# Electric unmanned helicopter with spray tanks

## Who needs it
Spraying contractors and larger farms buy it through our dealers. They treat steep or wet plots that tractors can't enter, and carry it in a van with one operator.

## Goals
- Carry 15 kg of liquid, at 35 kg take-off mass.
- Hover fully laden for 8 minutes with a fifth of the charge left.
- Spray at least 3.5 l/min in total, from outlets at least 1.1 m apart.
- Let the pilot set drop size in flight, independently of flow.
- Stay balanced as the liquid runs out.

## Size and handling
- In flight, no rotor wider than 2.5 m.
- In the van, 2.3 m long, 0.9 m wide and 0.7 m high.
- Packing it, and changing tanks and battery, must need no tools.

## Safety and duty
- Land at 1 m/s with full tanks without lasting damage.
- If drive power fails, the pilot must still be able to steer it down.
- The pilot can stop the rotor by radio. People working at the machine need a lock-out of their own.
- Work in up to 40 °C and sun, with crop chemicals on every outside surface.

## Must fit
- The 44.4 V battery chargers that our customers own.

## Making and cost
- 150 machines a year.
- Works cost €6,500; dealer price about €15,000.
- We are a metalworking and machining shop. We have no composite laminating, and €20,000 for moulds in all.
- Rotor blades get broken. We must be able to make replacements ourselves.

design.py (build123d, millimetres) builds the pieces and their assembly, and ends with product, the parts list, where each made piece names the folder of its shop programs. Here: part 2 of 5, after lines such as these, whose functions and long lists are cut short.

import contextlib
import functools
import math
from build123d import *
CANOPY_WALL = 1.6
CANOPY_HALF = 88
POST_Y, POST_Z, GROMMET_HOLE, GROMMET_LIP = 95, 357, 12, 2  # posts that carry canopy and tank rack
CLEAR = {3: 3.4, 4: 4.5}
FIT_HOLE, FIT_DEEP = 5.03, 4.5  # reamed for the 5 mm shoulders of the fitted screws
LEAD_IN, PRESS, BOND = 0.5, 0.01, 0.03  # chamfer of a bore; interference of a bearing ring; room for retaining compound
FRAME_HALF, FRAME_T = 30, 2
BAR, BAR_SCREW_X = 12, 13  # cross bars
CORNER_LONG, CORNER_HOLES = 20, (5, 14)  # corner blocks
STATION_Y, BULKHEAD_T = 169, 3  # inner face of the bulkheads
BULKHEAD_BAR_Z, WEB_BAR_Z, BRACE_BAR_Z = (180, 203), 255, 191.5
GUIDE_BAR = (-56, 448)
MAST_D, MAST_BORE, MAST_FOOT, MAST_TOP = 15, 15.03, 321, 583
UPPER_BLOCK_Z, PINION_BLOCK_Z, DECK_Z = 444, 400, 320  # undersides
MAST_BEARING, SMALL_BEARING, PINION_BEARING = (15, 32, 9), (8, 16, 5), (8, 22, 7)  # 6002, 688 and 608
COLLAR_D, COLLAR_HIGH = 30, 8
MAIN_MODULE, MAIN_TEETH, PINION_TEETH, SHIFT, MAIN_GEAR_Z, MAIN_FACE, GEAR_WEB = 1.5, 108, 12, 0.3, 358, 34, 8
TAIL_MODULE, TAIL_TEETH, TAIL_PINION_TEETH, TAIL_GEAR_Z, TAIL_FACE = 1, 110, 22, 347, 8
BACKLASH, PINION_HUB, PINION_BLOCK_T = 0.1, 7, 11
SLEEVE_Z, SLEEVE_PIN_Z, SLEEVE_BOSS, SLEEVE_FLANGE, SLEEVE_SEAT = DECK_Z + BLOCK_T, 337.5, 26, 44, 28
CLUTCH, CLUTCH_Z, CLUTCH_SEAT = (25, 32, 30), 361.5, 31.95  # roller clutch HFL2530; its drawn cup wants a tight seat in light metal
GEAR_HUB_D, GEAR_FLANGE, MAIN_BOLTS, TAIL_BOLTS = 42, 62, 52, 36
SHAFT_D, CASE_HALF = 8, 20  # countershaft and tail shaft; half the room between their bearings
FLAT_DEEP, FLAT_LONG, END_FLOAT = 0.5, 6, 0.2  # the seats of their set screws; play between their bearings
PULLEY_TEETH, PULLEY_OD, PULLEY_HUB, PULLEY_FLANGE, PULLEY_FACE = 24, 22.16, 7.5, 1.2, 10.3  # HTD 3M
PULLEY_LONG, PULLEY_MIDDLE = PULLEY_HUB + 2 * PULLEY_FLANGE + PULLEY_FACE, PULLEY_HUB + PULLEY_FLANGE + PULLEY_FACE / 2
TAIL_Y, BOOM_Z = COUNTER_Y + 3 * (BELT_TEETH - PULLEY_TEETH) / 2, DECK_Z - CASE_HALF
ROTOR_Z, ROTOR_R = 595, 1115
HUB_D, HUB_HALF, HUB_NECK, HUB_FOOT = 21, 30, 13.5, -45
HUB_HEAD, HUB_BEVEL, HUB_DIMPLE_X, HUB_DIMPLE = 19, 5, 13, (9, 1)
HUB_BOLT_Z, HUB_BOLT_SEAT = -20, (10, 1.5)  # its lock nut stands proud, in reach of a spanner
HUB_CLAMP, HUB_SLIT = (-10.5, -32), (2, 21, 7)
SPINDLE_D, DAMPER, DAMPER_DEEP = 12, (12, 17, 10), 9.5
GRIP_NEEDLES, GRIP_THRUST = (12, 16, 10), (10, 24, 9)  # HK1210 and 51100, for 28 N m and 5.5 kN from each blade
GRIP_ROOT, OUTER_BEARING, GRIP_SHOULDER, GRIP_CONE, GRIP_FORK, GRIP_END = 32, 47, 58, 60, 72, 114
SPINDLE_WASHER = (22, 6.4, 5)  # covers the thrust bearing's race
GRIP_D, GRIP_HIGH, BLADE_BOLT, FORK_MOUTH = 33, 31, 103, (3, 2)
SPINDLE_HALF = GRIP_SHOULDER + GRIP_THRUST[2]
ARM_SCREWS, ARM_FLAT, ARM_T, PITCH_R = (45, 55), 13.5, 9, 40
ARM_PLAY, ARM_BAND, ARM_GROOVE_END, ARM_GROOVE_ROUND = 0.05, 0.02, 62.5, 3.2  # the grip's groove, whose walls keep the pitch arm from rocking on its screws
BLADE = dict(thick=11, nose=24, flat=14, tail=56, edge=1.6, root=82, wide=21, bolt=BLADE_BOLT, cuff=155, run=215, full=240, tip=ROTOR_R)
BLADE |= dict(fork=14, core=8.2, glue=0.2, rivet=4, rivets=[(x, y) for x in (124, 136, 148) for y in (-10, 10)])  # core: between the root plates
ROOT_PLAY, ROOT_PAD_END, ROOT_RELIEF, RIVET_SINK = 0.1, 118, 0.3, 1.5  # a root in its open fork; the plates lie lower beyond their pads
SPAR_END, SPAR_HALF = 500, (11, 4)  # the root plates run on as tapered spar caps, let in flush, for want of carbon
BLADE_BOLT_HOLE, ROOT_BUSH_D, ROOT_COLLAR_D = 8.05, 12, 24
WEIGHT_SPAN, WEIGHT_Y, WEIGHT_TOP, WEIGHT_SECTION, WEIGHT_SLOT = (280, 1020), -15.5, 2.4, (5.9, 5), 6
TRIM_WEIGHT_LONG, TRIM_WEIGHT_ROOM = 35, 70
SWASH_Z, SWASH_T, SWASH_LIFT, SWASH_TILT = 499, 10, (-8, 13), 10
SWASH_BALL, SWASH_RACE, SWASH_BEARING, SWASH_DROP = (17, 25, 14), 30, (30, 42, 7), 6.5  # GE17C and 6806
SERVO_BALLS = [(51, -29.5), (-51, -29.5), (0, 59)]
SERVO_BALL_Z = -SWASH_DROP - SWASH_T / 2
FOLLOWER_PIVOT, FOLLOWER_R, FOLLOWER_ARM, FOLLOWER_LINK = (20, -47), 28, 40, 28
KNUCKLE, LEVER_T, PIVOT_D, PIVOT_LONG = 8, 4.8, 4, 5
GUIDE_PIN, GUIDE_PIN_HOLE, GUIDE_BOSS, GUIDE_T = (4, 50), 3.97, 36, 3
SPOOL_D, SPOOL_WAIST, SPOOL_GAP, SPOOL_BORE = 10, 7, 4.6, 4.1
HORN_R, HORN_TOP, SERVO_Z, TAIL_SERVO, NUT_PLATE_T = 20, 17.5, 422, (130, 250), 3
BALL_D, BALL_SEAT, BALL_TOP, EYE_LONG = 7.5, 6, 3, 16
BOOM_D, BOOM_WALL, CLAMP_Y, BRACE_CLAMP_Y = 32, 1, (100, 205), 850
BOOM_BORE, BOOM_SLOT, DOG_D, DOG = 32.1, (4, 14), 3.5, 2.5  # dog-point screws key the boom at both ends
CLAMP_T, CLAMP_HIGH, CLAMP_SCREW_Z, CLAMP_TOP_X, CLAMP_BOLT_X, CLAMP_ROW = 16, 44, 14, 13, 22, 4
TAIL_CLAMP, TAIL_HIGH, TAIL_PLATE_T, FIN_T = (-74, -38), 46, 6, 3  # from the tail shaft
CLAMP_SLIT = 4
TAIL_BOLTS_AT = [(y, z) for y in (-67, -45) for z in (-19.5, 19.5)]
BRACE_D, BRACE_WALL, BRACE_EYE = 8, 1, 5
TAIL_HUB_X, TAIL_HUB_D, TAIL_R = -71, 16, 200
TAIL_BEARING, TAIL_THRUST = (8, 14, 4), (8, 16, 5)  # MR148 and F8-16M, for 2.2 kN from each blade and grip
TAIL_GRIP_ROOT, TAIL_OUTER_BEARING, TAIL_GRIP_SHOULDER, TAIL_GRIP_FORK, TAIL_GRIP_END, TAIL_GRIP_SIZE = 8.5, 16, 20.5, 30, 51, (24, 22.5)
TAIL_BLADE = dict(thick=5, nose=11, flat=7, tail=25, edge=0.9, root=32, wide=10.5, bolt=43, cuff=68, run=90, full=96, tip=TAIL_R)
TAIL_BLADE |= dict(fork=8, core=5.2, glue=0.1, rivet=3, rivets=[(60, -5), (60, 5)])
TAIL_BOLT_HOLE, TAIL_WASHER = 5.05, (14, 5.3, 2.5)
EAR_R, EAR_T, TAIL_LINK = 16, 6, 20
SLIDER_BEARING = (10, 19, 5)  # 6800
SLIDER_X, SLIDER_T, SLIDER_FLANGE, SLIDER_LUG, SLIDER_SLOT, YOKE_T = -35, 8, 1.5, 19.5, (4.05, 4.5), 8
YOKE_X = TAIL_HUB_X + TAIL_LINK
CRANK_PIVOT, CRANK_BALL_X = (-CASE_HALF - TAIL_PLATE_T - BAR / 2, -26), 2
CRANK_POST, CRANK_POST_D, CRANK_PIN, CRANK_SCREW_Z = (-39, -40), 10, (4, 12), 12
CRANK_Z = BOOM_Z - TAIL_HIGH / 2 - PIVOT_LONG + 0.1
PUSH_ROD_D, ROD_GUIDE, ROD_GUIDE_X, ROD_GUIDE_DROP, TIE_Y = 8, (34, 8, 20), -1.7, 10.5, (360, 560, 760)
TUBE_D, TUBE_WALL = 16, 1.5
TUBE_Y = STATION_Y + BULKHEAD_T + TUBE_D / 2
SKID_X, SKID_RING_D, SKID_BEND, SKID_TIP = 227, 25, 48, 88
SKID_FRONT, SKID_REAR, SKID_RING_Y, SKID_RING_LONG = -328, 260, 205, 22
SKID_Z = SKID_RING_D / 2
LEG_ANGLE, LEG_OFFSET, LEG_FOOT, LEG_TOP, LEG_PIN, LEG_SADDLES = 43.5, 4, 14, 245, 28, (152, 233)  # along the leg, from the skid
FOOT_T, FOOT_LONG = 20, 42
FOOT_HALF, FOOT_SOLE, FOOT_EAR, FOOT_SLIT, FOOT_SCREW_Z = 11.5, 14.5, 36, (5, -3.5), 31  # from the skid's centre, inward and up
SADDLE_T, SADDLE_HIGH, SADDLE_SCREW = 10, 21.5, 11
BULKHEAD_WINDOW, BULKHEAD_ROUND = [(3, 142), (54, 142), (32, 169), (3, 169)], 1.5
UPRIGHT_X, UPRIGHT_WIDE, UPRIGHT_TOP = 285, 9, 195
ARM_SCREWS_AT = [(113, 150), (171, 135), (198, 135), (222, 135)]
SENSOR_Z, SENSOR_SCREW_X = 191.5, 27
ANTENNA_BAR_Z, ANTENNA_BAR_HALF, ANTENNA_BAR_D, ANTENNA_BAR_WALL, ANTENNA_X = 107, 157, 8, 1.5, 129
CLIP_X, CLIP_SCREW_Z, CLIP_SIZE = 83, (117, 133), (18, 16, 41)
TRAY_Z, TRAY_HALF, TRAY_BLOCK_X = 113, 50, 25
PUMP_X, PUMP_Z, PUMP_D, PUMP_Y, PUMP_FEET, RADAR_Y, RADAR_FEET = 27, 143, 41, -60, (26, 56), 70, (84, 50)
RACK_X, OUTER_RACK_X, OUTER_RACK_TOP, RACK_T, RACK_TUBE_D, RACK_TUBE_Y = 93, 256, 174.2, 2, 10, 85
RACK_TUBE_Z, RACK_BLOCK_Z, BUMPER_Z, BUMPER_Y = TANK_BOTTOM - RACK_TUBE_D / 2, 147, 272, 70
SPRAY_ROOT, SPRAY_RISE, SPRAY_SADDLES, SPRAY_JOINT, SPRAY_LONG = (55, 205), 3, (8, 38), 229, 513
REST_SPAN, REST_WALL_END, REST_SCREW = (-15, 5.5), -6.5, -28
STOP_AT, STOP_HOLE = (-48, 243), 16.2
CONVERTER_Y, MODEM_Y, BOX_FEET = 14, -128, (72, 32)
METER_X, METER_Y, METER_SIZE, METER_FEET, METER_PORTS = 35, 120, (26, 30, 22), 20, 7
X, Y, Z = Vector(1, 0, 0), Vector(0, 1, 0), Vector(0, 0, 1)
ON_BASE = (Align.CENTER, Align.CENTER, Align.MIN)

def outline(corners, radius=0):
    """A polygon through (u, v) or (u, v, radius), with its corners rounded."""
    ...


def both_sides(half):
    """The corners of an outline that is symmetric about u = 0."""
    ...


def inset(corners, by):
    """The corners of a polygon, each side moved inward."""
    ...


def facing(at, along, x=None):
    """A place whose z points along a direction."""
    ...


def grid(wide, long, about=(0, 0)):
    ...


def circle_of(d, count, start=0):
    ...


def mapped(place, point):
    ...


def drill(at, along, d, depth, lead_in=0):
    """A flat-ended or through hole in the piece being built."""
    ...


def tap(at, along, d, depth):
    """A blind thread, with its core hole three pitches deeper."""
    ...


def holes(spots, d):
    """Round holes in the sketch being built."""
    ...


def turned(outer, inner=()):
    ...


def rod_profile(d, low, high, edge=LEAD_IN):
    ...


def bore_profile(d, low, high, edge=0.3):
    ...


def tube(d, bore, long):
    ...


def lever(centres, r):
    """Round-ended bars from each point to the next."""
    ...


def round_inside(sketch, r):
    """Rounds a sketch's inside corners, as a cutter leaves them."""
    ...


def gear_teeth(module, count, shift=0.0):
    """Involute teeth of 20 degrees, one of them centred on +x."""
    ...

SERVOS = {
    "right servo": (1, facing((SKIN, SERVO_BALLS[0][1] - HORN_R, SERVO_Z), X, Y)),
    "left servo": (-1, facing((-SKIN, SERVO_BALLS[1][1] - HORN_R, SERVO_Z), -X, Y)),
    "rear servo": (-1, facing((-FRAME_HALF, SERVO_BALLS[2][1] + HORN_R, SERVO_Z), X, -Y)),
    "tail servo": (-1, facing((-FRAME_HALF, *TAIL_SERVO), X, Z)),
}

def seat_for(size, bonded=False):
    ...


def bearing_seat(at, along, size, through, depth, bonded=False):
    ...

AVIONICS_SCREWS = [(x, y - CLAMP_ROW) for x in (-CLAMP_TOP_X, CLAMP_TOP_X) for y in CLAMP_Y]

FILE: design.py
def make_avionics_tray():
    with BuildPart() as tray:
        with BuildSketch():
            with Locations((0, sum(CLAMP_Y) / 2)):
                RectangleRounded(2 * FRAME_HALF - 8, CLAMP_Y[1] - CLAMP_Y[0] + CLAMP_T + 4, 4)
            holes(AVIONICS_SCREWS, CLEAR[3])
        extrude(amount=FRAME_T)
    return tray.part


POST_LONG, POST_SHOULDER = RACK_X - FRAME_HALF - FRAME_T, CANOPY_HALF - CANOPY_WALL - GROMMET_LIP - FRAME_HALF - FRAME_T
POST_THREAD = 10
POST_OUT = [(11, 0), (12, 0.5), (12, POST_SHOULDER), (8, POST_SHOULDER), (8, POST_LONG - 0.5), (7, POST_LONG)]


def make_canopy_post():
    with BuildPart() as post:
        add(turned(POST_OUT))
        tap((0, 0, 0), Z, 4, POST_THREAD)
        tap(Z * POST_LONG, -Z, 4, POST_THREAD)
    return post.part


# ---- Drive

MAST_OUT = rod_profile(MAST_D, MAST_FOOT, MAST_TOP, 1)


def make_mast():
    with BuildPart() as mast:
        add(turned(MAST_OUT))
        drill((-MAST_D / 2, 0, SLEEVE_PIN_Z), X, FIT_HOLE, MAST_D)
        drill((-MAST_D / 2, 0, ROTOR_Z + HUB_BOLT_Z), X, FIT_HOLE, MAST_D)
    return mast.part


COLLAR_OUT = [(19, 0), (19, 1), (COLLAR_D - 1, 1), (COLLAR_D, 1.5), (COLLAR_D, COLLAR_HIGH - 0.5), (COLLAR_D - 1, COLLAR_HIGH)]
COLLAR_IN = bore_profile(MAST_BORE, 0, COLLAR_HIGH)


def make_mast_collar():
    """Its nose bears on a bearing's inner ring only."""
    with BuildPart() as collar:
        add(turned(COLLAR_OUT, COLLAR_IN))
        drill((0, 0, (COLLAR_HIGH + 1) / 2), X, 4, COLLAR_D)
    return collar.part


SLEEVE_TOP = PINION_BLOCK_Z - COLLAR_HIGH
SLEEVE_OUT = [(19, SLEEVE_Z), (19, SLEEVE_Z + 1), (SLEEVE_BOSS, SLEEVE_Z + 1), (SLEEVE_BOSS, TAIL_GEAR_Z - 4.7), (SLEEVE_BOSS + 1.4, TAIL_GEAR_Z - 4), (SLEEVE_FLANGE, TAIL_GEAR_Z - 4), (SLEEVE_FLANGE, TAIL_GEAR_Z)]
SLEEVE_OUT += [(SLEEVE_SEAT, TAIL_GEAR_Z), (SLEEVE_SEAT, CLUTCH_Z - 0.3), (SLEEVE_SEAT - 0.6, CLUTCH_Z), (CLUTCH[0], CLUTCH_Z), (CLUTCH[0], SLEEVE_TOP - 0.5), (CLUTCH[0] - 1, SLEEVE_TOP)]
SLEEVE_IN = bore_profile(MAST_BORE, SLEEVE_Z, SLEEVE_TOP)


def make_mast_sleeve():
    """Carries the tail gear, and is the inner race of the freewheel."""
    with BuildPart() as sleeve:
        add(turned(SLEEVE_OUT, SLEEVE_IN))
        drill((-SLEEVE_BOSS / 2, 0, SLEEVE_PIN_Z), X, FIT_HOLE, SLEEVE_BOSS)
        for spot in circle_of(TAIL_BOLTS, 4, 45):
            drill((*spot, TAIL_GEAR_Z), -Z, 3, 4)
    return sleeve.part


WEB_DEEP = (MAIN_FACE - GEAR_WEB) / 2  # the web stands in the middle of the rim
WEB_Z = MAIN_GEAR_Z + WEB_DEEP
GEAR_HUB_OUT = [(GEAR_HUB_D - 1, CLUTCH_Z), (GEAR_HUB_D, CLUTCH_Z + 0.5), (GEAR_HUB_D, WEB_Z - 6), (GEAR_FLANGE, WEB_Z - 6), (GEAR_FLANGE, WEB_Z)]
GEAR_HUB_OUT += [(GEAR_HUB_D - 0.05, WEB_Z), (GEAR_HUB_D - 0.05, CLUTCH_Z + CLUTCH[2] - 0.5), (GEAR_HUB_D - 1, CLUTCH_Z + CLUTCH[2])]
GEAR_HUB_IN = bore_profile(CLUTCH_SEAT, CLUTCH_Z, CLUTCH_Z + CLUTCH[2], LEAD_IN)


def make_gear_hub():
    with BuildPart() as hub:
        add(turned(GEAR_HUB_OUT, GEAR_HUB_IN))
        for spot in circle_of(MAIN_BOLTS, 6):
            drill((*spot, WEB_Z), -Z, 4, 6)
    return hub.part


def tip_d(module, count, shift=0):
    return module * (count + 2 + 2 * shift)


MAIN_GEAR_IN = [(146, 0), (144, WEB_DEEP), (GEAR_HUB_D, WEB_DEEP), (GEAR_HUB_D, WEB_DEEP + GEAR_WEB), (144, WEB_DEEP + GEAR_WEB), (146, MAIN_FACE)]


def make_main_gear():
    with BuildPart() as gear:
        with BuildSketch():
            add(gear_teeth(MAIN_MODULE, MAIN_TEETH, -SHIFT))
            holes(circle_of(MAIN_BOLTS, 6), CLEAR[4])
            holes(circle_of(104, 8), 25)
        extrude(amount=MAIN_FACE)
        add(turned(MAIN_GEAR_IN), mode=Mode.SUBTRACT)
    return gear.part


TAIL_GEAR_BORE = SLEEVE_SEAT + 0.05


def make_tail_gear():
    with BuildPart() as gear:
        with BuildSketch():
            add(gear_teeth(TAIL_MODULE, TAIL_TEETH))
            holes([(0, 0)], TAIL_GEAR_BORE)
            holes(circle_of(TAIL_BOLTS, 4, 45), CLEAR[3])
            holes(circle_of(72, 8), 18)
        extrude(amount=TAIL_FACE)
    return gear.part


PINION_HUB_D, SHAFT_BORE = 14.5, SHAFT_D + 0.02
PINION_HUB_OUT = [(PINION_HUB_D - 1, -PINION_HUB), (PINION_HUB_D, 0.5 - PINION_HUB), (PINION_HUB_D, -0.7), (PINION_HUB_D + 1.4, 0)]


def pinion(module, count, shift, face):
    with BuildPart() as gear:
        with BuildSketch():
            add(gear_teeth(module, count, shift))
        extrude(amount=face)
        add(turned(PINION_HUB_OUT))
        drill(Z * -PINION_HUB, Z, SHAFT_BORE, PINION_HUB + face, 0.3)
        drill(Z * -PINION_HUB / 2, X, 3, PINION_HUB_D)
    return gear.part


def make_motor_pinion():
    return pinion(MAIN_MODULE, PINION_TEETH, SHIFT, MAIN_FACE + 2)


def make_tail_pinion():
    return pinion(TAIL_MODULE, TAIL_PINION_TEETH, 0, TAIL_FACE + 2)


COUNTERSHAFT_OUT = rod_profile(SHAFT_D, BOOM_Z - CASE_HALF - 6, TAIL_GEAR_Z + TAIL_FACE + 1)
TAIL_SHAFT_OUT = rod_profile(SHAFT_D, -CASE_HALF - TAIL_PLATE_T, TAIL_HUB_D / 2 + 1 - TAIL_HUB_X)
SPACER_D, SPACER_BORE = 10, SHAFT_D + 0.1
SHORT_SPACER, LONG_SPACER = CASE_HALF - PULLEY_MIDDLE, CASE_HALF + PULLEY_MIDDLE - PULLEY_LONG - END_FLOAT
FLAT_R, PULLEY_SCREW_Z = SHAFT_D / 2 - FLAT_DEEP, PULLEY_HUB / 2 - PULLEY_MIDDLE
COUNTERSHAFT_FLATS, TAIL_SHAFT_FLATS = (BOOM_Z + PULLEY_SCREW_Z, TAIL_GEAR_Z - 1 - PINION_HUB / 2), (PULLEY_SCREW_Z, -TAIL_HUB_X)


def flatted_shaft(profile, flats):
    """Each set screw sits in a flat of its own, on +x, which holds it along the shaft too."""
    with BuildPart() as shaft:
        add(turned(profile))
        with Locations(*[(FLAT_R, 0, z) for z in flats]):
            Box(SHAFT_D, SHAFT_D, FLAT_LONG, align=(Align.MIN, Align.CENTER, Align.CENTER), mode=Mode.SUBTRACT)
    return shaft.part


def make_countershaft():
    return flatted_shaft(COUNTERSHAFT_OUT, COUNTERSHAFT_FLATS)


def make_tail_shaft():
    return flatted_shaft(TAIL_SHAFT_OUT, TAIL_SHAFT_FLATS)


def make_short_spacer():
    return tube(SPACER_D, SPACER_BORE, SHORT_SPACER)


def make_long_spacer():
    return tube(SPACER_D, SPACER_BORE, LONG_SPACER)


# ---- Rotor head


def make_rotor_hub():
    x, z = FOLLOWER_PIVOT
    ear = [(HUB_NECK - 1, HUB_FOOT + 14, 0), (HUB_NECK, HUB_FOOT + 14, 0), (HUB_NECK, HUB_FOOT + 8, 3.2), (x + 4.5, z + 4, 3), (x + 4.5, z - 4.5, 3), (HUB_NECK, z - 4.5, 2), (HUB_NECK, HUB_FOOT, 0), (HUB_NECK - 1, HUB_FOOT, 0)]
    bevel = [(HUB_NECK, HUB_D / 2 - HUB_BEVEL), (HUB_NECK - HUB_BEVEL, HUB_D / 2)]
    with BuildPart() as hub:
        with BuildSketch(Plane.YZ):
            add(outline(both_sides([(HUB_NECK, HUB_FOOT)] + bevel)))
        extrude(amount=HUB_NECK, both=True)
        with BuildSketch(Plane.YZ):
            add(outline(both_sides([(u, -v) for u, v in bevel[::-1]] + bevel)))
        extrude(amount=HUB_HEAD, both=True)
        Cylinder(HUB_D / 2 - 0.2, 2 * HUB_HALF, rotation=(0, 90, 0))
        with BuildSketch(Plane.XZ):
            for side in (-1, 1):
                add(outline([(side * u, v, r) for u, v, r in ear]))
        extrude(amount=KNUCKLE / 2, both=True)
        drill(X * -HUB_HALF, X, SPINDLE_D + 1.5, 2 * HUB_HALF)
        for side in (-1, 1):
            drill(X * side * HUB_HALF, X * -side, DAMPER[1], DAMPER_DEEP, 0.3)
            drill((side * x, -KNUCKLE / 2, z), Y, 3, KNUCKLE)
            for dimple in (-HUB_DIMPLE_X, HUB_DIMPLE_X):
                drill((dimple, side * HUB_NECK, 0), Y * -side, *HUB_DIMPLE)
        drill(Z * HUB_FOOT, Z, MAST_BORE, MAST_TOP - ROTOR_Z - HUB_FOOT, LEAD_IN)
        with BuildSketch(Plane.XZ.offset(HUB_NECK)):
            with Locations((0, HUB_FOOT)):
                SlotCenterToCenter(2 * HUB_SLIT[1], HUB_SLIT[0], rotation=90)
        extrude(amount=-HUB_SLIT[2], mode=Mode.SUBTRACT)
        drill((HUB_NECK, *HUB_CLAMP), -X, 3, 2 * HUB_NECK)
        drill((HUB_NECK, *HUB_CLAMP), -X, CLEAR[3], HUB_NECK)
        drill((HUB_NECK, 0, HUB_BOLT_Z), -X, FIT_HOLE, 2 * HUB_NECK)
        drill((HUB_NECK, 0, HUB_BOLT_Z), -X, *HUB_BOLT_SEAT)
    return hub.part


SPINDLE_END = [(SPINDLE_D, GRIP_SHOULDER - 1), (SPINDLE_D - 1, GRIP_SHOULDER - 0.5), (GRIP_THRUST[0], GRIP_SHOULDER - 0.5), (GRIP_THRUST[0], SPINDLE_HALF - LEAD_IN), (GRIP_THRUST[0] - 1, SPINDLE_HALF)]
SPINDLE_OUT, SPINDLE_THREAD = [(d, -z) for d, z in SPINDLE_END[::-1]] + SPINDLE_END, 16


def make_spindle():
    with BuildPart() as spindle:
        add(turned(SPINDLE_OUT))
        for side in (-1, 1):
            tap(Z * side * SPINDLE_HALF, Z * -side, 6, SPINDLE_THREAD)
    return spindle.part


def make_spindle_washer():
    """Hardened; it carries a blade's whole pull from the thrust bearing to the screw."""
    return tube(*SPINDLE_WASHER)


DAMPER_END = HUB_HALF - DAMPER_DEEP + DAMPER[2]
DAMPER_SPACER = (20, SPINDLE_D + 0.1, GRIP_ROOT - DAMPER_END)


def make_damper_spacer():
    """A thrust washer between damper and grip."""
    return tube(*DAMPER_SPACER)


GRIP_OUT = [(23, GRIP_ROOT), (24, GRIP_ROOT + 0.5), (GRIP_D, GRIP_CONE), (GRIP_D, GRIP_END - 4), (GRIP_D - 4, GRIP_END)]
NEEDLE_SEAT = GRIP_NEEDLES[1] - 0.03  # R6, as light metal asks; one bore for both drawn cups, which a stepped mandrel sets
GRIP_IN = bore_profile(NEEDLE_SEAT, GRIP_ROOT, GRIP_SHOULDER) + [(GRIP_THRUST[1] + 0.4, GRIP_SHOULDER), (GRIP_THRUST[1] + 0.4, GRIP_END)]


def make_blade_grip():
    """Along z from the mast; y is up, and the pitch arm lies in the groove at -x. The fork's mouth leads the blade in."""
    cheek, (long, flare) = BLADE["fork"] / 2, FORK_MOUTH
    with BuildPart() as grip:
        add(turned(GRIP_OUT, GRIP_IN))
        Box(GRIP_HIGH, GRIP_HIGH, 3 * GRIP_END, mode=Mode.INTERSECT)
        with BuildSketch(Plane.YZ.offset(-ARM_FLAT)):
            RectangleRounded(ARM_T + ARM_PLAY, ARM_GROOVE_END, ARM_GROOVE_ROUND, align=(Align.CENTER, Align.MIN))
        extrude(amount=-GRIP_D, mode=Mode.SUBTRACT)
        with BuildSketch(Plane.YZ):
            add(outline(both_sides([(cheek, GRIP_FORK, 3.5), (cheek, GRIP_END - long), (cheek + flare, GRIP_END)])))
        extrude(amount=GRIP_D, both=True, mode=Mode.SUBTRACT)
        drill((0, -GRIP_D / 2, BLADE_BOLT), Y, BLADE_BOLT_HOLE, GRIP_D)
        for z in ARM_SCREWS:
            drill((-ARM_FLAT, 0, z), X, 3, ARM_FLAT)
    return grip.part


ARM_PAD = ARM_FLAT + 5.5


def make_pitch_arm():
    """In the head's own coordinates, for the grip on +x."""
    seat, foot = BALL_SEAT - PITCH_R, -ARM_FLAT
    corners = [(ARM_SCREWS[1] + 4, foot, 1), (ARM_SCREWS[1] + 4, -ARM_PAD, 2), (ARM_SCREWS[0] - 5, -ARM_PAD, 5), (6, seat, 4), (-4.5, seat, 1.5), (-4.5, seat + 9, 1.5), (6, seat + 9, 5), (ARM_SCREWS[0] - 8, foot, 2)]
    with BuildPart() as arm:
        with BuildSketch(Plane.XY.offset(-ARM_T / 2)):
            add(outline(corners))
        extrude(amount=ARM_T)
        drill((0, seat, 0), Y, 3, 9)
        for x in ARM_SCREWS:
            drill((x, -ARM_PAD, 0), Y, CLEAR[3], ARM_PAD + foot)
    return arm.part


def arm_thickness():
    """The pitch arm's two sides fit the grip's groove."""
    lower, upper = ([sum(ARM_SCREWS) / 2, -(ARM_FLAT + ARM_PAD) / 2, side * ARM_T / 2] for side in (-1, 1))
    return {"Pitch arm": {"datums": [lower], "features": [{"at": upper, "place": ARM_BAND}]}}


def blade_half_thickness(size, y):
    """Half the aerofoil at y: an elliptic nose at -y, a flat for the root plates, and a parabolic tail."""
    if y < -size["flat"] / 2:
        return math.sqrt(max(1 - ((y + size["flat"] / 2) / (size["nose"] - size["flat"] / 2)) ** 2, 0)) * size["thick"] / 2
    share = max(y - size["flat"] / 2, 0) / (size["tail"] - size["flat"] / 2)
    return (size["thick"] - (size["thick"] - size["edge"]) * share**2) / 2


def blade_plan(size):
    root, wide, nose, tip = size["root"], size["wide"], size["nose"] + 1, size["tip"]
    front = [(root, -wide, wide - 0.5), (size["run"], -wide, 20), (size["full"] + 10, -nose, 0), (tip, -nose, size["nose"] / 2)]
    return outline(front + [(tip, size["tail"], 2), (size["full"], size["tail"], 20), (size["cuff"], wide, 20), (root, wide, wide - 0.5)])


def root_holes(size, bore):
    holes([(size["bolt"], 0)], bore)
    holes(size["rivets"], size["rivet"] + 0.1)


def blade(size, bore):
    half, flat, tail = size["thick"] / 2, size["flat"] / 2, size["tail"] + 1
    with BuildPart() as piece:
        with BuildSketch(Plane.YZ):
            with BuildLine():
                Bezier((flat, half), ((flat + tail) / 2, half), (tail, blade_half_thickness(size, tail)))
                Bezier((flat, -half), ((flat + tail) / 2, -half), (tail, -blade_half_thickness(size, tail)))
                Line((tail, blade_half_thickness(size, tail)), (tail, -blade_half_thickness(size, tail)))
                for side in (-1, 1):
                    Line((flat, side * half), (-flat, side * half))
                add(Edge.make_ellipse(size["nose"] - flat, half, Plane((-flat, 0, 0)), 90, 270))
            make_face()
        extrude(amount=size["tip"] + 1)
        with BuildSketch(Plane.XZ):
            add(outline([(0, -half), (size["cuff"], -half), (size["run"], 0), (size["cuff"], half), (0, half)]))
        extrude(amount=tail, both=True)
        with BuildSketch():
            add(blade_plan(size))
            root_holes(size, bore)
        extrude(amount=size["thick"], both=True, mode=Mode.INTERSECT)
    return piece.part


def root_pad(size):
    """A root plate's thickness in the fork."""
    return (size["fork"] - ROOT_PLAY - size["core"]) / 2


def spar_plan(room=0.0):
    """The outline of a main blade's root plate, or of its bed in the wood."""
    wide, (mid, narrow) = BLADE["wide"], SPAR_HALF
    side = [(BLADE["root"], wide, wide - 0.5), (BLADE["cuff"], wide, 30), (BLADE["run"], mid, 60), (SPAR_END, narrow, narrow - 0.1)]
    corners = side + [(x, -y, r) for x, y, r in side[::-1]]
    return outline([(*point, corner[2] + room) for point, corner in zip(inset(corners, -room), corners)])


COLLAR_SEAT, SPAR_BED = ROOT_COLLAR_D + BLADE["glue"], BLADE["core"] / 2 - BLADE["glue"]
WEIGHT_SLOT_SPAN = (WEIGHT_SPAN[0], WEIGHT_SPAN[1] + TRIM_WEIGHT_ROOM)


def make_main_blade():
    with BuildPart() as piece:
        add(blade(BLADE, COLLAR_SEAT))
        for side in (-1, 1):
            with BuildSketch(Plane.XY.offset(side * SPAR_BED)):
                add(spar_plan(BLADE["glue"]))
            extrude(amount=side * BLADE["thick"], mode=Mode.SUBTRACT)
        with BuildSketch(Plane.XY.offset(WEIGHT_TOP)):
            add(lever([(x, WEIGHT_Y) for x in WEIGHT_SLOT_SPAN], WEIGHT_SLOT / 2))
        extrude(amount=-BLADE["thick"], mode=Mode.SUBTRACT)
    return piece.part


def weight_bar(start, end):
    with BuildPart() as weight:
        with BuildSketch(Plane.YZ.offset(start)):
            RectangleRounded(*WEIGHT_SECTION, 0.3)
        extrude(amount=end - start)
    return weight.part


def make_blade_weight():
    """Bedded in epoxy, which fills its slot flush; the filler is left off"""
    return weight_bar(*WEIGHT_SPAN)


TRIM_WEIGHT_SPAN = (WEIGHT_SPAN[1], WEIGHT_SPAN[1] + TRIM_WEIGHT_LONG)


def make_trim_weight():
    """Blades are weighed and paired, and this bar is sawn to suit until the pair balances; a millimetre of it is 4 N at the governed speed."""
    return weight_bar(*TRIM_WEIGHT_SPAN)


ROOT_PAD, SPAR_T = root_pad(BLADE), (BLADE["thick"] - BLADE["core"]) / 2
CUFF_T = ROOT_PAD - ROOT_RELIEF


def root_plate_blank(thick):
    with BuildPart() as plate:
        with BuildSketch():
            add(spar_plan())
        extrude(amount=thick)
    return plate.part


def make_root_plate():
    """Bonded and riveted into the blade's face. Only its milled pad meets the fork; the rivets lie lower, so that the blade turns in its grip."""
    steps = [(ROOT_PAD_END, ROOT_PAD), (ROOT_PAD_END, CUFF_T), (BLADE["cuff"], CUFF_T), (BLADE["run"], SPAR_T), (SPAR_END + 1, SPAR_T), (SPAR_END + 1, ROOT_PAD)]
    with BuildPart() as plate:
        add(root_plate_blank(ROOT_PAD))
        with BuildSketch(Plane.XZ):
            add(outline(steps))
        extrude(amount=BLADE["wide"] + 1, both=True, mode=Mode.SUBTRACT)
        drill(X * BLADE_BOLT, Z, ROOT_BUSH_D + 0.05, ROOT_PAD)
        for spot in BLADE["rivets"]:
            drill((*spot, CUFF_T), -Z, BLADE["rivet"] + 0.1, CUFF_T, RIVET_SINK)
    return plate.part


ROOT_BUSH_HALF = [(ROOT_COLLAR_D, BLADE["core"] / 2), (ROOT_BUSH_D, BLADE["core"] / 2), (ROOT_BUSH_D, BLADE["core"] / 2 + CUFF_T - 0.1), (ROOT_BUSH_D - 0.6, BLADE["core"] / 2 + CUFF_T + 0.2)]
ROOT_BUSH_OUT = [(d, -z) for d, z in ROOT_BUSH_HALF[::-1]] + ROOT_BUSH_HALF


def make_root_bush():
    """It bears the bolt. The plates are bonded down on its collar, which sets the root's thickness whatever the wood does, and takes the fork's squeeze."""
    return turned(ROOT_BUSH_OUT, [(BLADE_BOLT_HOLE, ROOT_BUSH_OUT[k][1]) for k in (0, -1)])


# ---- Swashplate

RING_FOOT = -SWASH_DROP - SWASH_BEARING[2] - 0.5
ROTATING_OUT = [(SWASH_BEARING[0] - 1, RING_FOOT), (SWASH_BEARING[0] - BOND, RING_FOOT + 0.5), (SWASH_BEARING[0] - BOND, -SWASH_DROP), (33, -SWASH_DROP), (33, -SWASH_T / 2), (75, -SWASH_T / 2), (75, SWASH_T / 2)]
ROTATING_IN = [(24, RING_FOOT), (24, -SWASH_T / 2), (SWASH_RACE - 4 * PRESS, -SWASH_T / 2), (SWASH_RACE - 4 * PRESS, SWASH_T / 2 - 0.3), (SWASH_RACE + 0.6, SWASH_T / 2)]


def make_rotating_ring():
    with BuildPart() as ring:
        with BuildSketch(Plane.XY.offset(RING_FOOT)) as star:
            Circle(18)
            RectangleRounded(9, 2 * (PITCH_R - BALL_SEAT), 1.5)
            for side in (-1, 1):
                with Locations((side * (FOLLOWER_R + 4.5) / 2, side * (BALL_SEAT + 4))):
                    RectangleRounded(FOLLOWER_R + 4.5, 8, 1.5)
            round_inside(star, 3.2)
        extrude(amount=SWASH_T / 2 - RING_FOOT)
        add(turned(ROTATING_OUT, ROTATING_IN), mode=Mode.INTERSECT)
        for side in (-1, 1):
            tap(Y * side * (PITCH_R - BALL_SEAT), Y * -side, 3, 8)
            drill((side * FOLLOWER_R, side * BALL_SEAT, 0), Y * side, 3, 8)
    return ring.part


SWASH_BUSH = (SWASH_BALL[0] - BOND, MAST_BORE, SWASH_BALL[2])


def make_swash_bush():
    """Bonded into the swashplate's ball; it slides on the mast."""
    d, bore, long = SWASH_BUSH
    return turned([(d, 0), (d, long)], bore_profile(bore, 0, long))


def make_fixed_ring():
    (x, y), _, (_, rear) = SERVO_BALLS
    with BuildPart() as ring:
        with BuildSketch(Plane.XY.offset(-SWASH_DROP)) as star:
            Circle(SWASH_BEARING[1] / 2 + 4)
            for side in (-1, 1):
                add(outline([(side * u, v, r) for u, v, r in [(10, -5, 0), (x - BALL_SEAT - 11, y + 5, 5), (x - BALL_SEAT, y + 5, 1.5), (x - BALL_SEAT, y - 5, 1.5), (x - BALL_SEAT - 16, y - 5, 5), (5, -14, 0)]]))
            with Locations((-BALL_SEAT - 4, (rear + 4.5) / 2)):
                RectangleRounded(8, rear + 4.5, 1.5)
            with Locations((0, -GUIDE_BOSS / 2)):
                RectangleRounded(9, GUIDE_BOSS, 1.5)
            round_inside(star, 3.2)
        extrude(amount=-SWASH_T)
        bearing_seat(Z * -SWASH_DROP, -Z, SWASH_BEARING, 38, SWASH_T, bonded=True)
        for side in (-1, 1):
            tap((side * (x - BALL_SEAT), y, SERVO_BALL_Z), X * -side, 3, 8)
        drill((-BALL_SEAT, rear, SERVO_BALL_Z), -X, 3, 8)
        drill((0, -GUIDE_BOSS, SERVO_BALL_Z), Y, GUIDE_PIN_HOLE, 10)
    return ring.part

def make_swash_guide():
    """In (x, z): its fork keeps the fixed ring from turning."""
    foot, top, gap = GUIDE_BAR[1], SWASH_Z + 22, SPOOL_WAIST / 2 + 0.1
    with BuildPart() as guide:
        with BuildSketch():
            add(outline(both_sides([(19, foot - 6), (19, foot + 6), (11, foot + 18, 8), (10, top), (gap, top, 1.5), (gap, foot + 12)]), 3))
            holes([(-BAR_SCREW_X, foot), (BAR_SCREW_X, foot)], CLEAR[4])
        extrude(amount=GUIDE_T)
    return guide.part


SPOOL_OUT = [(SPOOL_D, -4), (SPOOL_D, -SPOOL_GAP / 2), (SPOOL_WAIST, -SPOOL_GAP / 2), (SPOOL_WAIST, SPOOL_GAP / 2), (SPOOL_D, SPOOL_GAP / 2), (SPOOL_D, 4)]


def make_guide_spool():
    """Slides on the guide pin and runs in the fork."""
    return turned(SPOOL_OUT, [(SPOOL_BORE, -4), (SPOOL_BORE, 4)])


def follower_elbow():
    """Where arm and link meet (x, z), from the spindle."""
    pivot, ball = Vector(*FOLLOWER_PIVOT), Vector(FOLLOWER_R, SWASH_Z - ROTOR_Z)
    span = ball - pivot
    angle = math.acos((FOLLOWER_ARM**2 + span.length**2 - FOLLOWER_LINK**2) / (2 * FOLLOWER_ARM * span.length))
    return tuple(pivot + span.normalized().rotate(Axis.Z, math.degrees(angle)) * FOLLOWER_ARM)[:2]


def flat_lever(centres, r, thick, bored):
    with BuildPart() as piece:
        with BuildSketch() as sketch:
            add(lever(centres, r))
            round_inside(sketch, 4)
            for spot, d in bored:
                holes([spot], d)
        extrude(amount=thick)
    return piece.part


PIVOT_BORE = PIVOT_D + 0.03


def make_follower_arm():
    knee = (FOLLOWER_PIVOT[0] + 2, FOLLOWER_PIVOT[1] - 15)
    return flat_lever([FOLLOWER_PIVOT, knee, follower_elbow()], 4.2, LEVER_T, [(FOLLOWER_PIVOT, PIVOT_BORE), (follower_elbow(), PIVOT_BORE)])


KNUCKLE_LONG = FOLLOWER_LINK - EYE_LONG


def make_follower_knuckle():
    with BuildPart() as knuckle:
        with BuildSketch(Plane.XY.offset(-KNUCKLE / 2)):
            RectangleRounded(KNUCKLE, KNUCKLE, 1)
        extrude(amount=KNUCKLE_LONG + KNUCKLE / 2)
        drill(Y * -KNUCKLE / 2, Y, 3, KNUCKLE)
        tap(Z * KNUCKLE_LONG, -Z, 3, 7)
    return knuckle.part


# ---- Tail

BOOM_START, BOOM_END = CLAMP_Y[0] - CLAMP_T / 2, TAIL_Y + TAIL_CLAMP[1]


DOG_Y = sum(TAIL_CLAMP) / 2  # where the tail case's dog enters the boom


def boom_tube():
    with BuildPart() as boom:
        add(tube(BOOM_D, BOOM_D - 2 * BOOM_WALL, BOOM_END - BOOM_START))
        drill((0, 0, TAIL_Y + DOG_Y - BOOM_START), X, DOG_D + 0.05, BOOM_D)
    return boom.part


def make_tail_boom():
    """Along z, with y down; the slot at its front end lets it slide to tension the belt."""
    with BuildPart() as boom:
        add(boom_tube())
        with BuildSketch(Plane.XZ):
            SlotCenterToCenter(2 * BOOM_SLOT[1], BOOM_SLOT[0], rotation=90)
        extrude(amount=-BOOM_D, mode=Mode.SUBTRACT)
    return boom.part


def make_boom_clamp():
    """The boom runs along z; y is up."""
    with BuildPart() as clamp:
        with BuildSketch(Plane.XY.offset(-CLAMP_T / 2)):
            RectangleRounded(2 * FRAME_HALF, CLAMP_HIGH, 3)
            with Locations((FRAME_HALF, 0)):
                Rectangle(2 * FRAME_HALF, CLAMP_SLIT, mode=Mode.SUBTRACT)
        extrude(amount=CLAMP_T)
        drill(Z * CLAMP_T / 2, -Z, BOOM_BORE, CLAMP_T, LEAD_IN)
        drill(Y * -CLAMP_HIGH / 2, Y, 5, CLAMP_HIGH / 2)
        for side in (-1, 1):
            for y in (-CLAMP_SCREW_Z, CLAMP_SCREW_Z):
                tap((side * FRAME_HALF, y, CLAMP_ROW), X * -side, 4, 9)
            for up in (-1, 1):
                tap((side * CLAMP_TOP_X, up * CLAMP_HIGH / 2, CLAMP_ROW), Y * -up, 3, 7)
        drill((CLAMP_BOLT_X, -CLAMP_HIGH / 2, -CLAMP_ROW), Y, 4, CLAMP_HIGH)
        drill((CLAMP_BOLT_X, -CLAMP_HIGH / 2, -CLAMP_ROW), Y, CLEAR[4], CLAMP_HIGH / 2)
    return clamp.part


BRACE_ENDS = Vector(0, STATION_Y + BULKHEAD_T + BAR / 2, BRACE_BAR_Z), Vector(0, BRACE_CLAMP_Y - CLAMP_ROW, BOOM_Z - CLAMP_SCREW_Z)
BRACE_DRAIN = (2, 42)  # lets the anodising bath out
BRACE_LONG, BRACE_FLAT = (BRACE_ENDS[1] - BRACE_ENDS[0]).length + 2 * BRACE_EYE, 26


def make_boom_brace():
    """A tube along z with both ends pressed flat."""
    wide, thick, blend = math.pi * (BRACE_D - BRACE_WALL) / 2 + BRACE_WALL, 2 * BRACE_WALL, 1.2 * BRACE_D
    with BuildPart() as brace:
        with Locations(Z * (BRACE_FLAT + blend)):
            add(tube(BRACE_D, BRACE_D - thick, BRACE_LONG - 2 * (BRACE_FLAT + blend)))
        for end, way in ((0, 1), (BRACE_LONG, -1)):
            with BuildSketch(Plane.XY.offset(end)):
                SlotOverall(wide, thick, rotation=90)
            extrude(amount=way * BRACE_FLAT)
            with BuildSketch(Plane.XY.offset(end + way * BRACE_FLAT)):
                SlotOverall(wide, thick, rotation=90)
            with BuildSketch(Plane.XY.offset(end + way * (BRACE_FLAT + blend))):
                SlotOverall(BRACE_D + 0.02, BRACE_D, rotation=90)
            loft()
            drill((-BRACE_D, 0, end + way * BRACE_EYE), X, CLEAR[4], 2 * BRACE_D)
            drill((-BRACE_D, 0, end + way * BRACE_DRAIN[1]), X, BRACE_DRAIN[0], 2 * BRACE_D)
    return brace.part


def make_tail_clamp():
    """The boom runs along z; it is bonded in, and keyed by a dog at +x."""
    long = TAIL_CLAMP[1] - TAIL_CLAMP[0]
    with BuildPart() as clamp:
        with BuildSketch():
            RectangleRounded(2 * CASE_HALF, TAIL_HIGH, 2)
        extrude(amount=long)
        drill(Z * long, -Z, BOOM_BORE, long, LEAD_IN)
        drill(Z * long / 2, X, 5, CASE_HALF)
        for y, z in TAIL_BOLTS_AT:
            drill((-CASE_HALF, z, TAIL_CLAMP[1] - y), X, CLEAR[3], 2 * CASE_HALF)
    return clamp.part


CRANK_BLOCK_HOLES = [(CRANK_PIVOT[1], s * CRANK_SCREW_Z) for s in (-1, 1)]


def make_tail_plate():
    """In (y, z) from the tail shaft, the same on both sides."""
    half = TAIL_HIGH / 2
    with BuildPart() as plate:
        with BuildSketch():
            add(outline([(TAIL_CLAMP[0], -half), (-18, -half, 10), (13, -11, 9), (13, 11, 9), (-18, half, 10), (TAIL_CLAMP[0], half)], 3))
            with Locations((-42, 0)):
                SlotOverall(48, 16, mode=Mode.SUBTRACT)
            holes(TAIL_BOLTS_AT + CRANK_BLOCK_HOLES, CLEAR[3])
        extrude(amount=TAIL_PLATE_T)
        bearing_seat(Z * TAIL_PLATE_T, -Z, SMALL_BEARING, 13, TAIL_PLATE_T)
    return plate.part


def make_tail_fin():
    """In (y, z) from the tail shaft; its foot keeps the tail rotor off the ground."""
    with BuildPart() as fin:
        with BuildSketch():
            add(outline([(-82, 26), (-10, 110, 8), (22, 110, 8), (-22, 20, 20), (-22, -20, 20), (70, -TAIL_R - 16, 5), (44, -TAIL_R - 16, 5), (-82, -26)], 15))
            for window in ([(-56, -36), (-28, -36), (-4, -90), (-18, -90)], [(-11, -104), (3, -104), (33, -172)], [(-54, 38), (-26, 38), (0, 92), (-8, 92)]):
                add(outline(window, 2), mode=Mode.SUBTRACT)
            holes(TAIL_BOLTS_AT, CLEAR[3])
        extrude(amount=FIN_T)
    return fin.part


STUB_END, STUB_THREAD = TAIL_GRIP_SHOULDER + TAIL_THRUST[2], 10.5
TAIL_HUB_HALF = [(TAIL_HUB_D, TAIL_GRIP_ROOT - 1.5), (TAIL_HUB_D - 2, TAIL_GRIP_ROOT - 0.5), (9.5, TAIL_GRIP_ROOT - 0.5), (9.5, TAIL_GRIP_ROOT), (TAIL_BEARING[0], TAIL_GRIP_ROOT), (TAIL_BEARING[0], STUB_END - 0.3), (TAIL_BEARING[0] - 0.6, STUB_END)]
TAIL_HUB_OUT = [(d, -z) for d, z in TAIL_HUB_HALF[::-1]] + TAIL_HUB_HALF


def make_tail_hub():
    with BuildPart() as hub:
        add(turned(TAIL_HUB_OUT))
        drill(Y * -TAIL_HUB_D / 2, Y, SHAFT_BORE, TAIL_HUB_D)
        drill((0, 0, 0), X, 4, TAIL_HUB_D)
        for side in (-1, 1):
            tap(Z * side * STUB_END, Z * -side, 5, STUB_THREAD)
    return hub.part


def make_tail_washer():
    """Hardened; it covers the thrust bearing's race."""
    return tube(*TAIL_WASHER)


def make_tail_grip():
    """Along z from the tail shaft, which runs along y; the ear for the pitch link lies at +x. The fork's lands clamp the root plates."""
    (wide, high), cheek = TAIL_GRIP_SIZE, TAIL_BLADE["fork"] / 2
    with BuildPart() as grip:
        with BuildSketch(Plane.XY.offset(TAIL_GRIP_ROOT)):
            RectangleRounded(wide, high, 7)
        extrude(amount=TAIL_GRIP_END - TAIL_GRIP_ROOT)
        with BuildSketch(Plane.XY.offset(TAIL_GRIP_ROOT)):
            half = [(-wide / 2, high / 2, 7), (10, high / 2, 7), (EAR_R + 3.5, 3, 2.5)]
            add(outline(half + [(x, -y, r) for x, y, r in half[::-1]]))
        extrude(amount=EAR_T)
        drill(Z * TAIL_GRIP_ROOT, Z, seat_for(TAIL_BEARING), TAIL_BEARING[2], 0.3)
        drill(Z * TAIL_GRIP_ROOT, Z, 12, TAIL_GRIP_END)
        drill(Z * TAIL_GRIP_END, -Z, TAIL_THRUST[1] + 0.5, TAIL_GRIP_END - TAIL_GRIP_SHOULDER)
        drill(Z * TAIL_GRIP_SHOULDER, -Z, seat_for(TAIL_BEARING), TAIL_GRIP_SHOULDER - TAIL_OUTER_BEARING)
        with BuildSketch(Plane.YZ):
            add(outline(both_sides([(cheek, TAIL_GRIP_FORK), (cheek, TAIL_GRIP_END - LEAD_IN), (cheek + LEAD_IN, TAIL_GRIP_END)])))
        extrude(amount=wide, both=True, mode=Mode.SUBTRACT)
        drill((0, -high / 2, TAIL_BLADE["bolt"]), Y, TAIL_BOLT_HOLE, high)
        drill((EAR_R, 0, TAIL_GRIP_ROOT), Z, 3, EAR_T)
    return grip.part


def make_tail_blade():
    return blade(TAIL_BLADE, TAIL_BOLT_HOLE)


TAIL_ROOT_PAD = root_pad(TAIL_BLADE)


def make_tail_root_plate(thick=TAIL_ROOT_PAD):
    """Faced to thickness, bonded between stops and riveted; the rivets' heads stand beyond the fork."""
    root, cuff, wide = (TAIL_BLADE[size] for size in ("root", "cuff", "wide"))
    with BuildPart() as plate:
        with BuildSketch():
            add(outline([(root, -wide, wide - 0.5), (cuff, -wide), (cuff, wide), (root, wide, wide - 0.5)], TAIL_BLADE["rivet"]))
            root_holes(TAIL_BLADE, TAIL_BOLT_HOLE)
        extrude(amount=thick)
    return plate.part


def make_tail_link():
    ends = [(0, 0), (TAIL_LINK, 0)]
    return flat_lever(ends, 3.7, LEVER_T, [(spot, PIVOT_BORE) for spot in ends])


# Along the tail shaft, from the slider's inner face outward
YOKE_START, YOKE_END = SLIDER_FLANGE + SLIDER_BEARING[2], SLIDER_X - YOKE_X + YOKE_T / 2
BUSH_OUT = [(12.5, 0), (12.5, SLIDER_FLANGE), (SLIDER_BEARING[0], SLIDER_FLANGE), (SLIDER_BEARING[0], YOKE_END - 0.3), (SLIDER_BEARING[0] - 0.6, YOKE_END)]
BUSH_BORE, YOKE_BORE = SHAFT_D + 0.03, SLIDER_BEARING[0] - 0.03


def make_slider_bush():
    return turned(BUSH_OUT, [(BUSH_BORE, 0), (BUSH_BORE, YOKE_END)])


YOKE_SEAT = TAIL_GRIP_ROOT - PIVOT_LONG  # each link lies between the yoke's arm and the grip's ear


def make_pitch_yoke():
    with BuildPart() as yoke:
        with BuildSketch(Plane.XY.offset(YOKE_END)) as arms:
            Circle(8)
            for side in (-1, 1):
                with Locations((side * (EAR_R + 4) / 2, side * (YOKE_SEAT - EAR_T / 2))):
                    RectangleRounded(EAR_R + 4, EAR_T, 1.5)
            round_inside(arms, 4.2)
        extrude(amount=-YOKE_T)
        with Locations(Z * YOKE_START):
            Cylinder(6.4, YOKE_END - YOKE_START, align=ON_BASE)
        drill(Z * YOKE_START, Z, YOKE_BORE, YOKE_END, 0.3)
        for side in (-1, 1):
            drill((side * EAR_R, side * YOKE_SEAT, YOKE_END - YOKE_T / 2), Y * -side, 3, EAR_T)
    return yoke.part


def make_pitch_slider():
    """The ring that doesn't turn; the forked crank pushes it on both sides, by a ball on the lug at -y and a pin in the slot at +y."""
    with BuildPart() as slider:
        with BuildSketch() as ring:
            Circle(12)
            RectangleRounded(10, 2 * SLIDER_LUG, 1.5)
            round_inside(ring, 4.2)
        extrude(amount=SLIDER_T)
        drill((0, 0, 0), Z, seat_for(SLIDER_BEARING, bonded=True), YOKE_START, LEAD_IN)
        drill((0, 0, 0), Z, 16, SLIDER_T)
        tap((0, -SLIDER_LUG, SLIDER_T / 2), Y, 3, 6.5)
        with Locations((0, SLIDER_LUG, SLIDER_T / 2)):
            Box(BAR, 2 * SLIDER_SLOT[1], SLIDER_SLOT[0], mode=Mode.SUBTRACT)
    return slider.part


CRANK_EYE, CRANK_BALL, CRANK_EYE_BORE = (SLIDER_X - SLIDER_T / 2, 0), (CRANK_BALL_X, CRANK_PIVOT[1]), BALL_D + 0.03


def crank_plate(arms, eye_r, bored):
    """Arms from the crank's pivot to its eye, to the post and to further points."""
    with BuildPart() as crank:
        with BuildSketch() as plan:
            for end in (CRANK_EYE, CRANK_POST, *arms):
                add(lever([CRANK_PIVOT, end], 4.2))
            for spot, r in ((CRANK_EYE, eye_r), (CRANK_POST, CRANK_POST_D / 2)):
                with Locations(spot):
                    Circle(r)
            round_inside(plan, 4)
            for spot, d in ((CRANK_PIVOT, PIVOT_BORE), (CRANK_POST, CLEAR[4]), *bored):
                holes([spot], d)
        extrude(amount=LEVER_T)
    return crank.part


def make_bell_crank():
    return crank_plate([CRANK_BALL], 5.8, [(CRANK_EYE, CRANK_EYE_BORE), (CRANK_BALL, 3)])


def make_crank_lever():
    """The upper half of the fork."""
    return crank_plate([], 5, [(CRANK_EYE, GUIDE_PIN_HOLE)])


CRANK_POST_LONG = 2 * (BOOM_Z - CRANK_Z - LEVER_T)


def make_crank_post():
    with BuildPart() as post:
        Cylinder(CRANK_POST_D / 2, CRANK_POST_LONG, align=ON_BASE)
        tap((0, 0, 0), Z, 4, 10)
        tap(Z * CRANK_POST_LONG, -Z, 4, 10)
    return post.part


def make_crank_block():
    """Stands on the tail plate; the fork turns on a pivot at each of its ends."""
    with BuildPart() as block:
        with BuildSketch():
            RectangleRounded(BAR, BAR, 1)
        extrude(amount=TAIL_HIGH / 2, both=True)
        for side in (-1, 1):
            tap(Z * side * TAIL_HIGH / 2, Z * -side, 3, 6.5)
            drill((-BAR / 2, 0, side * CRANK_SCREW_Z), X, 3, BAR)
    return block.part


PUSH_ROD_ENDS = mapped(SERVOS["tail servo"][1], (HORN_R, 0, HORN_TOP + BALL_SEAT)), Vector(CRANK_BALL_X, TAIL_Y + CRANK_PIVOT[1], CRANK_Z - BALL_SEAT)
PUSH_ROD_LONG = round((PUSH_ROD_ENDS[1] - PUSH_ROD_ENDS[0]).length - 2 * EYE_LONG - 2)


def make_push_rod():
    with BuildPart() as rod:
        Cylinder(PUSH_ROD_D / 2, PUSH_ROD_LONG, align=ON_BASE)
        tap((0, 0, 0), Z, 3, 9)
        tap(Z * PUSH_ROD_LONG, -Z, 3, 9)
    return rod.part


def make_rod_guide():
    """Hangs under the braces' clamp, and keeps the push rod from buckling."""
    wide, thick, high = ROD_GUIDE
    with BuildPart() as guide:
        with BuildSketch(Plane.YZ):
            RectangleRounded(thick, high, 0.5)
        extrude(amount=wide / 2, both=True)
        drill((ROD_GUIDE_X, -thick / 2, high / 2 - ROD_GUIDE_DROP), Y, PUSH_ROD_D + 4, thick)
        for x in (-CLAMP_TOP_X, CLAMP_TOP_X):
            drill((x, 0, -high / 2), Z, CLEAR[3], high)
    return guide.part

# ---- Bulkheads, legs and skids. The rear station is the front one turned half round the mast.


def leg_place(side):
    """At the front station: x runs up the leg from the skid's centre, y to its upper side."""
    up = Vector(-side * math.cos(math.radians(LEG_ANGLE)), 0, math.sin(math.radians(LEG_ANGLE)))
    return facing((side * SKID_X, -TUBE_Y, SKID_Z), Y * side, up)


SPRAY_PLACE = facing((-SPRAY_ROOT[0], -TUBE_Y, SPRAY_ROOT[1]), Y, (-math.cos(math.radians(SPRAY_RISE)), 0, math.sin(math.radians(SPRAY_RISE))))
SADDLE_PLACES = [leg_place(side) * Location((u, LEG_OFFSET, 0)) for side in (-1, 1) for u in LEG_SADDLES] + [SPRAY_PLACE * Location((u, 0, 0)) for u in SPRAY_SADDLES]


def front_view(place, point):
    x, _, z = mapped(place, point)
    return x, z


SADDLE_SCREWS = [front_view(place, (0, v, 0)) for place in SADDLE_PLACES for v in (-SADDLE_SCREW, SADDLE_SCREW)]
RACK_BLOCK_SCREWS = [(side * (RACK_X + RACK_T + BAR / 2), RACK_BLOCK_Z + CORNER_HOLES[1]) for side in (-1, 1)]
TRAY_BLOCK_SCREWS = [(side * (TRAY_BLOCK_X + CORNER_HOLES[1]), TRAY_Z + FRAME_T + BAR / 2) for side in (-1, 1)]
REST_AT = (SPRAY_JOINT, REST_SCREW, 0)
ARM_TOP, ARM_BEND = 140, 235  # the bulkhead's outer arm: its upper edge, and where it starts to rise


def bulkhead(rear):
    """In (x, z), as seen from outside; the spray boom leaves at -x."""
    inner, outer = UPRIGHT_X - UPRIGHT_WIDE / 2, UPRIGHT_X + UPRIGHT_WIDE / 2
    half = [(49, 100), (64, 117, 8), (80, 111, 8), (108, 106, 6), (118, 106, 4), (130, 118, 6), (186, 118, 8), (203, 130, 8), (ARM_BEND + 1, 130, 20), (outer, 146, 6), (outer, UPRIGHT_TOP), (inner, UPRIGHT_TOP), (inner, 153), (ARM_BEND, ARM_TOP, 20)]
    half += [(148, ARM_TOP, 8), (113, 168, 10)]
    plain, lobe = [(88, 181, 10), (60, 199, 10), (42, 212)], [(91, 180), (91, 190), (101, 190), (101, 225), (52, 222), (42, 212)]
    web = [(91, 180), (91, 190), (101, 190), (101, 245), (87, 245, 8), (78, 263)]
    right, left = (half + web, half + web) if rear else (half + plain, half + lobe)
    with BuildPart() as plate:
        with BuildSketch():
            add(outline(right + [(-c[0], *c[1:]) for c in left[::-1]], 2))
            for side in (-1, 1):
                for window in (BULKHEAD_WINDOW, [(4, 118), (21, 108), (21, 129)]):
                    add(outline([(side * x, z) for x, z in window], BULKHEAD_ROUND), mode=Mode.SUBTRACT)
            holes([(x, z) for x in (-BAR_SCREW_X, BAR_SCREW_X) for z in BULKHEAD_BAR_Z + (WEB_BAR_Z, BRACE_BAR_Z) * rear], CLEAR[4])
            holes(SADDLE_SCREWS, 3)
            holes(RACK_BLOCK_SCREWS + TRAY_BLOCK_SCREWS + both_sides(ARM_SCREWS_AT) + [front_view(SPRAY_PLACE, REST_AT)], CLEAR[3])
            if rear:
                holes([STOP_AT], STOP_HOLE)
            else:
                holes(both_sides([(CLIP_X, z) for z in CLIP_SCREW_Z] + [(SENSOR_SCREW_X, SENSOR_Z)]), CLEAR[3])
        extrude(amount=BULKHEAD_T)
    return plate.part


def make_front_bulkhead():
    return bulkhead(False)


def make_rear_bulkhead():
    return bulkhead(True)


def make_arm_doubler():
    """In (x, z); it backs a bulkhead's arm under the tank, and ends in a stub."""
    end, low = ARM_SCREWS_AT[-1][0], ARM_TOP - 10
    with BuildPart() as doubler:
        with BuildSketch():
            add(outline([(108, 146), (140, low, 8), (end - 3, low), (end - 3, 121), (end + 3, 121), (end + 3, low), (end + 7, low), (end + 7, ARM_TOP), (146, ARM_TOP, 8), (120, 155, 4), (108, 155)], 1))
            holes(ARM_SCREWS_AT, 3)
        extrude(amount=BULKHEAD_T)
    return doubler.part


def make_saddle():
    """Presses a tube, which runs along z, against the plate at -y; its feet stay clear of the plate."""
    low, top = 0.5 - TUBE_D / 2, SADDLE_HIGH - TUBE_D / 2
    with BuildPart() as saddle:
        with BuildSketch(Plane.XY.offset(-SADDLE_T / 2)):
            add(outline(both_sides([(SADDLE_SCREW + 3.5, low, 0.5), (SADDLE_SCREW + 3.5, top, 1)])))
            with Locations((0, -TUBE_D / 2)):
                SlotCenterToCenter(TUBE_D, TUBE_D, rotation=90, mode=Mode.SUBTRACT)
        extrude(amount=SADDLE_T)
        for x in (-SADDLE_SCREW, SADDLE_SCREW):
            drill((x, top, 0), -Y, CLEAR[3], SADDLE_HIGH)
    return saddle.part


def make_leg():
    with BuildPart() as leg:
        add(tube(TUBE_D, TUBE_D - 2 * TUBE_WALL, LEG_TOP - LEG_FOOT))
        drill((-TUBE_D, 0, LEG_PIN - LEG_FOOT), X, 3.1, 2 * TUBE_D)
    return leg.part


TUBE_BORE = TUBE_D + 0.25  # takes drawn tube as it comes


def upright(x, z):
    """A point that lies inward and up from the skid's centre, as the leg sees it."""
    return Vector(x, z).rotate(Axis.Z, -LEG_ANGLE)


def make_skid_foot():
    """The skid runs along z and the leg along x; the screw through its ears draws the slit shut on the skid."""
    top, low, half, (slit, slit_x) = LEG_OFFSET + FOOT_T / 2, LEG_OFFSET - FOOT_T / 2, FOOT_HALF, FOOT_SLIT
    cos, sin = math.cos(math.radians(LEG_ANGLE)), math.sin(math.radians(LEG_ANGLE))
    cheeks = [((FOOT_EAR * cos - top) / sin, FOOT_EAR, 3.2), (-half, FOOT_EAR, 2), (-half, 4 - half, 3.2), (-FOOT_SOLE, 2 - half, 0.5), (-FOOT_SOLE, -half, 0.5)]
    cheeks += [(FOOT_SOLE, -half, 0.5), (FOOT_SOLE, 2 - half, 0.5), (half, 4 - half, 3.2), (half, (half * sin + low) / cos, 3.2)]
    with BuildPart() as foot:
        with BuildSketch(Plane.XY.offset(-FOOT_T / 2)):
            add(outline([(*tuple(upright(x, z))[:2], r) for x, z, r in cheeks] + [(FOOT_LONG, low, 1), (FOOT_LONG, top, 1)]))
            with Locations(Location(upright(slit_x, 0), -LEG_ANGLE)):
                Rectangle(slit, 2 * FOOT_EAR, align=(Align.CENTER, Align.MIN), mode=Mode.SUBTRACT)
        extrude(amount=FOOT_T)
        drill(Z * FOOT_T / 2, -Z, TUBE_BORE, FOOT_T, LEAD_IN)
        drill((FOOT_LONG, LEG_OFFSET, 0), -X, TUBE_BORE, FOOT_LONG - LEG_FOOT + 0.5, LEAD_IN)
        drill((LEG_PIN, LEG_OFFSET, -FOOT_T / 2), Z, 3.1, FOOT_T)
        tap(upright(-half, FOOT_SCREW_Z), upright(1, 0), 4, 21)
        drill(upright(-half, FOOT_SCREW_Z), upright(1, 0), CLEAR[4], half + slit_x)
    return foot.part


def make_skid():
    with BuildPart() as skid:
        with BuildLine(Plane.YZ) as path:
            FilletPolyline((SKID_REAR, SKID_Z), (SKID_FRONT, SKID_Z), (SKID_FRONT, SKID_TIP), radius=SKID_BEND)
        with BuildSketch(Plane((0, SKID_REAR, SKID_Z), z_dir=-Y)):
            Circle(TUBE_D / 2)
            Circle(TUBE_D / 2 - TUBE_WALL, mode=Mode.SUBTRACT)
        sweep(path=path.line)
    return skid.part


SKID_RING_BORE = TUBE_D - 1  # stretched over the skid


def make_skid_ring():
    return tube(SKID_RING_D, SKID_RING_BORE, SKID_RING_LONG)


TRAY_SCREWS = grid(2 * (TRAY_BLOCK_X + CORNER_HOLES[0]), 2 * STATION_Y - BAR)
PUMP_SCREWS = [grid(*PUMP_FEET, (x, PUMP_Y)) for x in (-PUMP_X, PUMP_X)]
BOX_SCREWS = [grid(*BOX_FEET, (0, y)) for y in (CONVERTER_Y, MODEM_Y)]
METER_SCREWS = [(s * METER_X, METER_Y + t * METER_FEET / 2) for s in (-1, 1) for t in (-1, 1)]


def make_pump_tray():
    with BuildPart() as tray:
        with BuildSketch():
            RectangleRounded(2 * TRAY_HALF, 2 * STATION_Y - 0.4, 5)
            for y, long in ((MODEM_Y, 22), (CONVERTER_Y, 22), (RADAR_Y, 36)):
                with Locations((0, y)):
                    RectangleRounded(60, long, 8, mode=Mode.SUBTRACT)
            with Locations((0, 128)):
                RectangleRounded(36, 44, 8, mode=Mode.SUBTRACT)
            holes(METER_SCREWS + TRAY_SCREWS + PUMP_SCREWS[0] + PUMP_SCREWS[1] + grid(*RADAR_FEET, (0, RADAR_Y)) + BOX_SCREWS[0] + BOX_SCREWS[1], CLEAR[3])
        extrude(amount=FRAME_T)
    return tray.part


def make_antenna_bar():
    return tube(ANTENNA_BAR_D, ANTENNA_BAR_D - 2 * ANTENNA_BAR_WALL, 2 * ANTENNA_BAR_HALF)


def bar_block(size, below):
    """A block on the antenna bar, which runs along x through the origin; a set screw holds it from +y."""
    with BuildPart(mode=Mode.PRIVATE) as block:
        with BuildSketch(Plane.XY.offset(-below)):
            RectangleRounded(*size[:2], 2)
        extrude(amount=size[2])
        drill(X * -size[0] / 2, X, ANTENNA_BAR_D + 0.1, size[0])
        drill((0, 0, 0), Y, 4, size[1])
    return block.part


CLIP_BELOW, BASE_BELOW = 9, 20
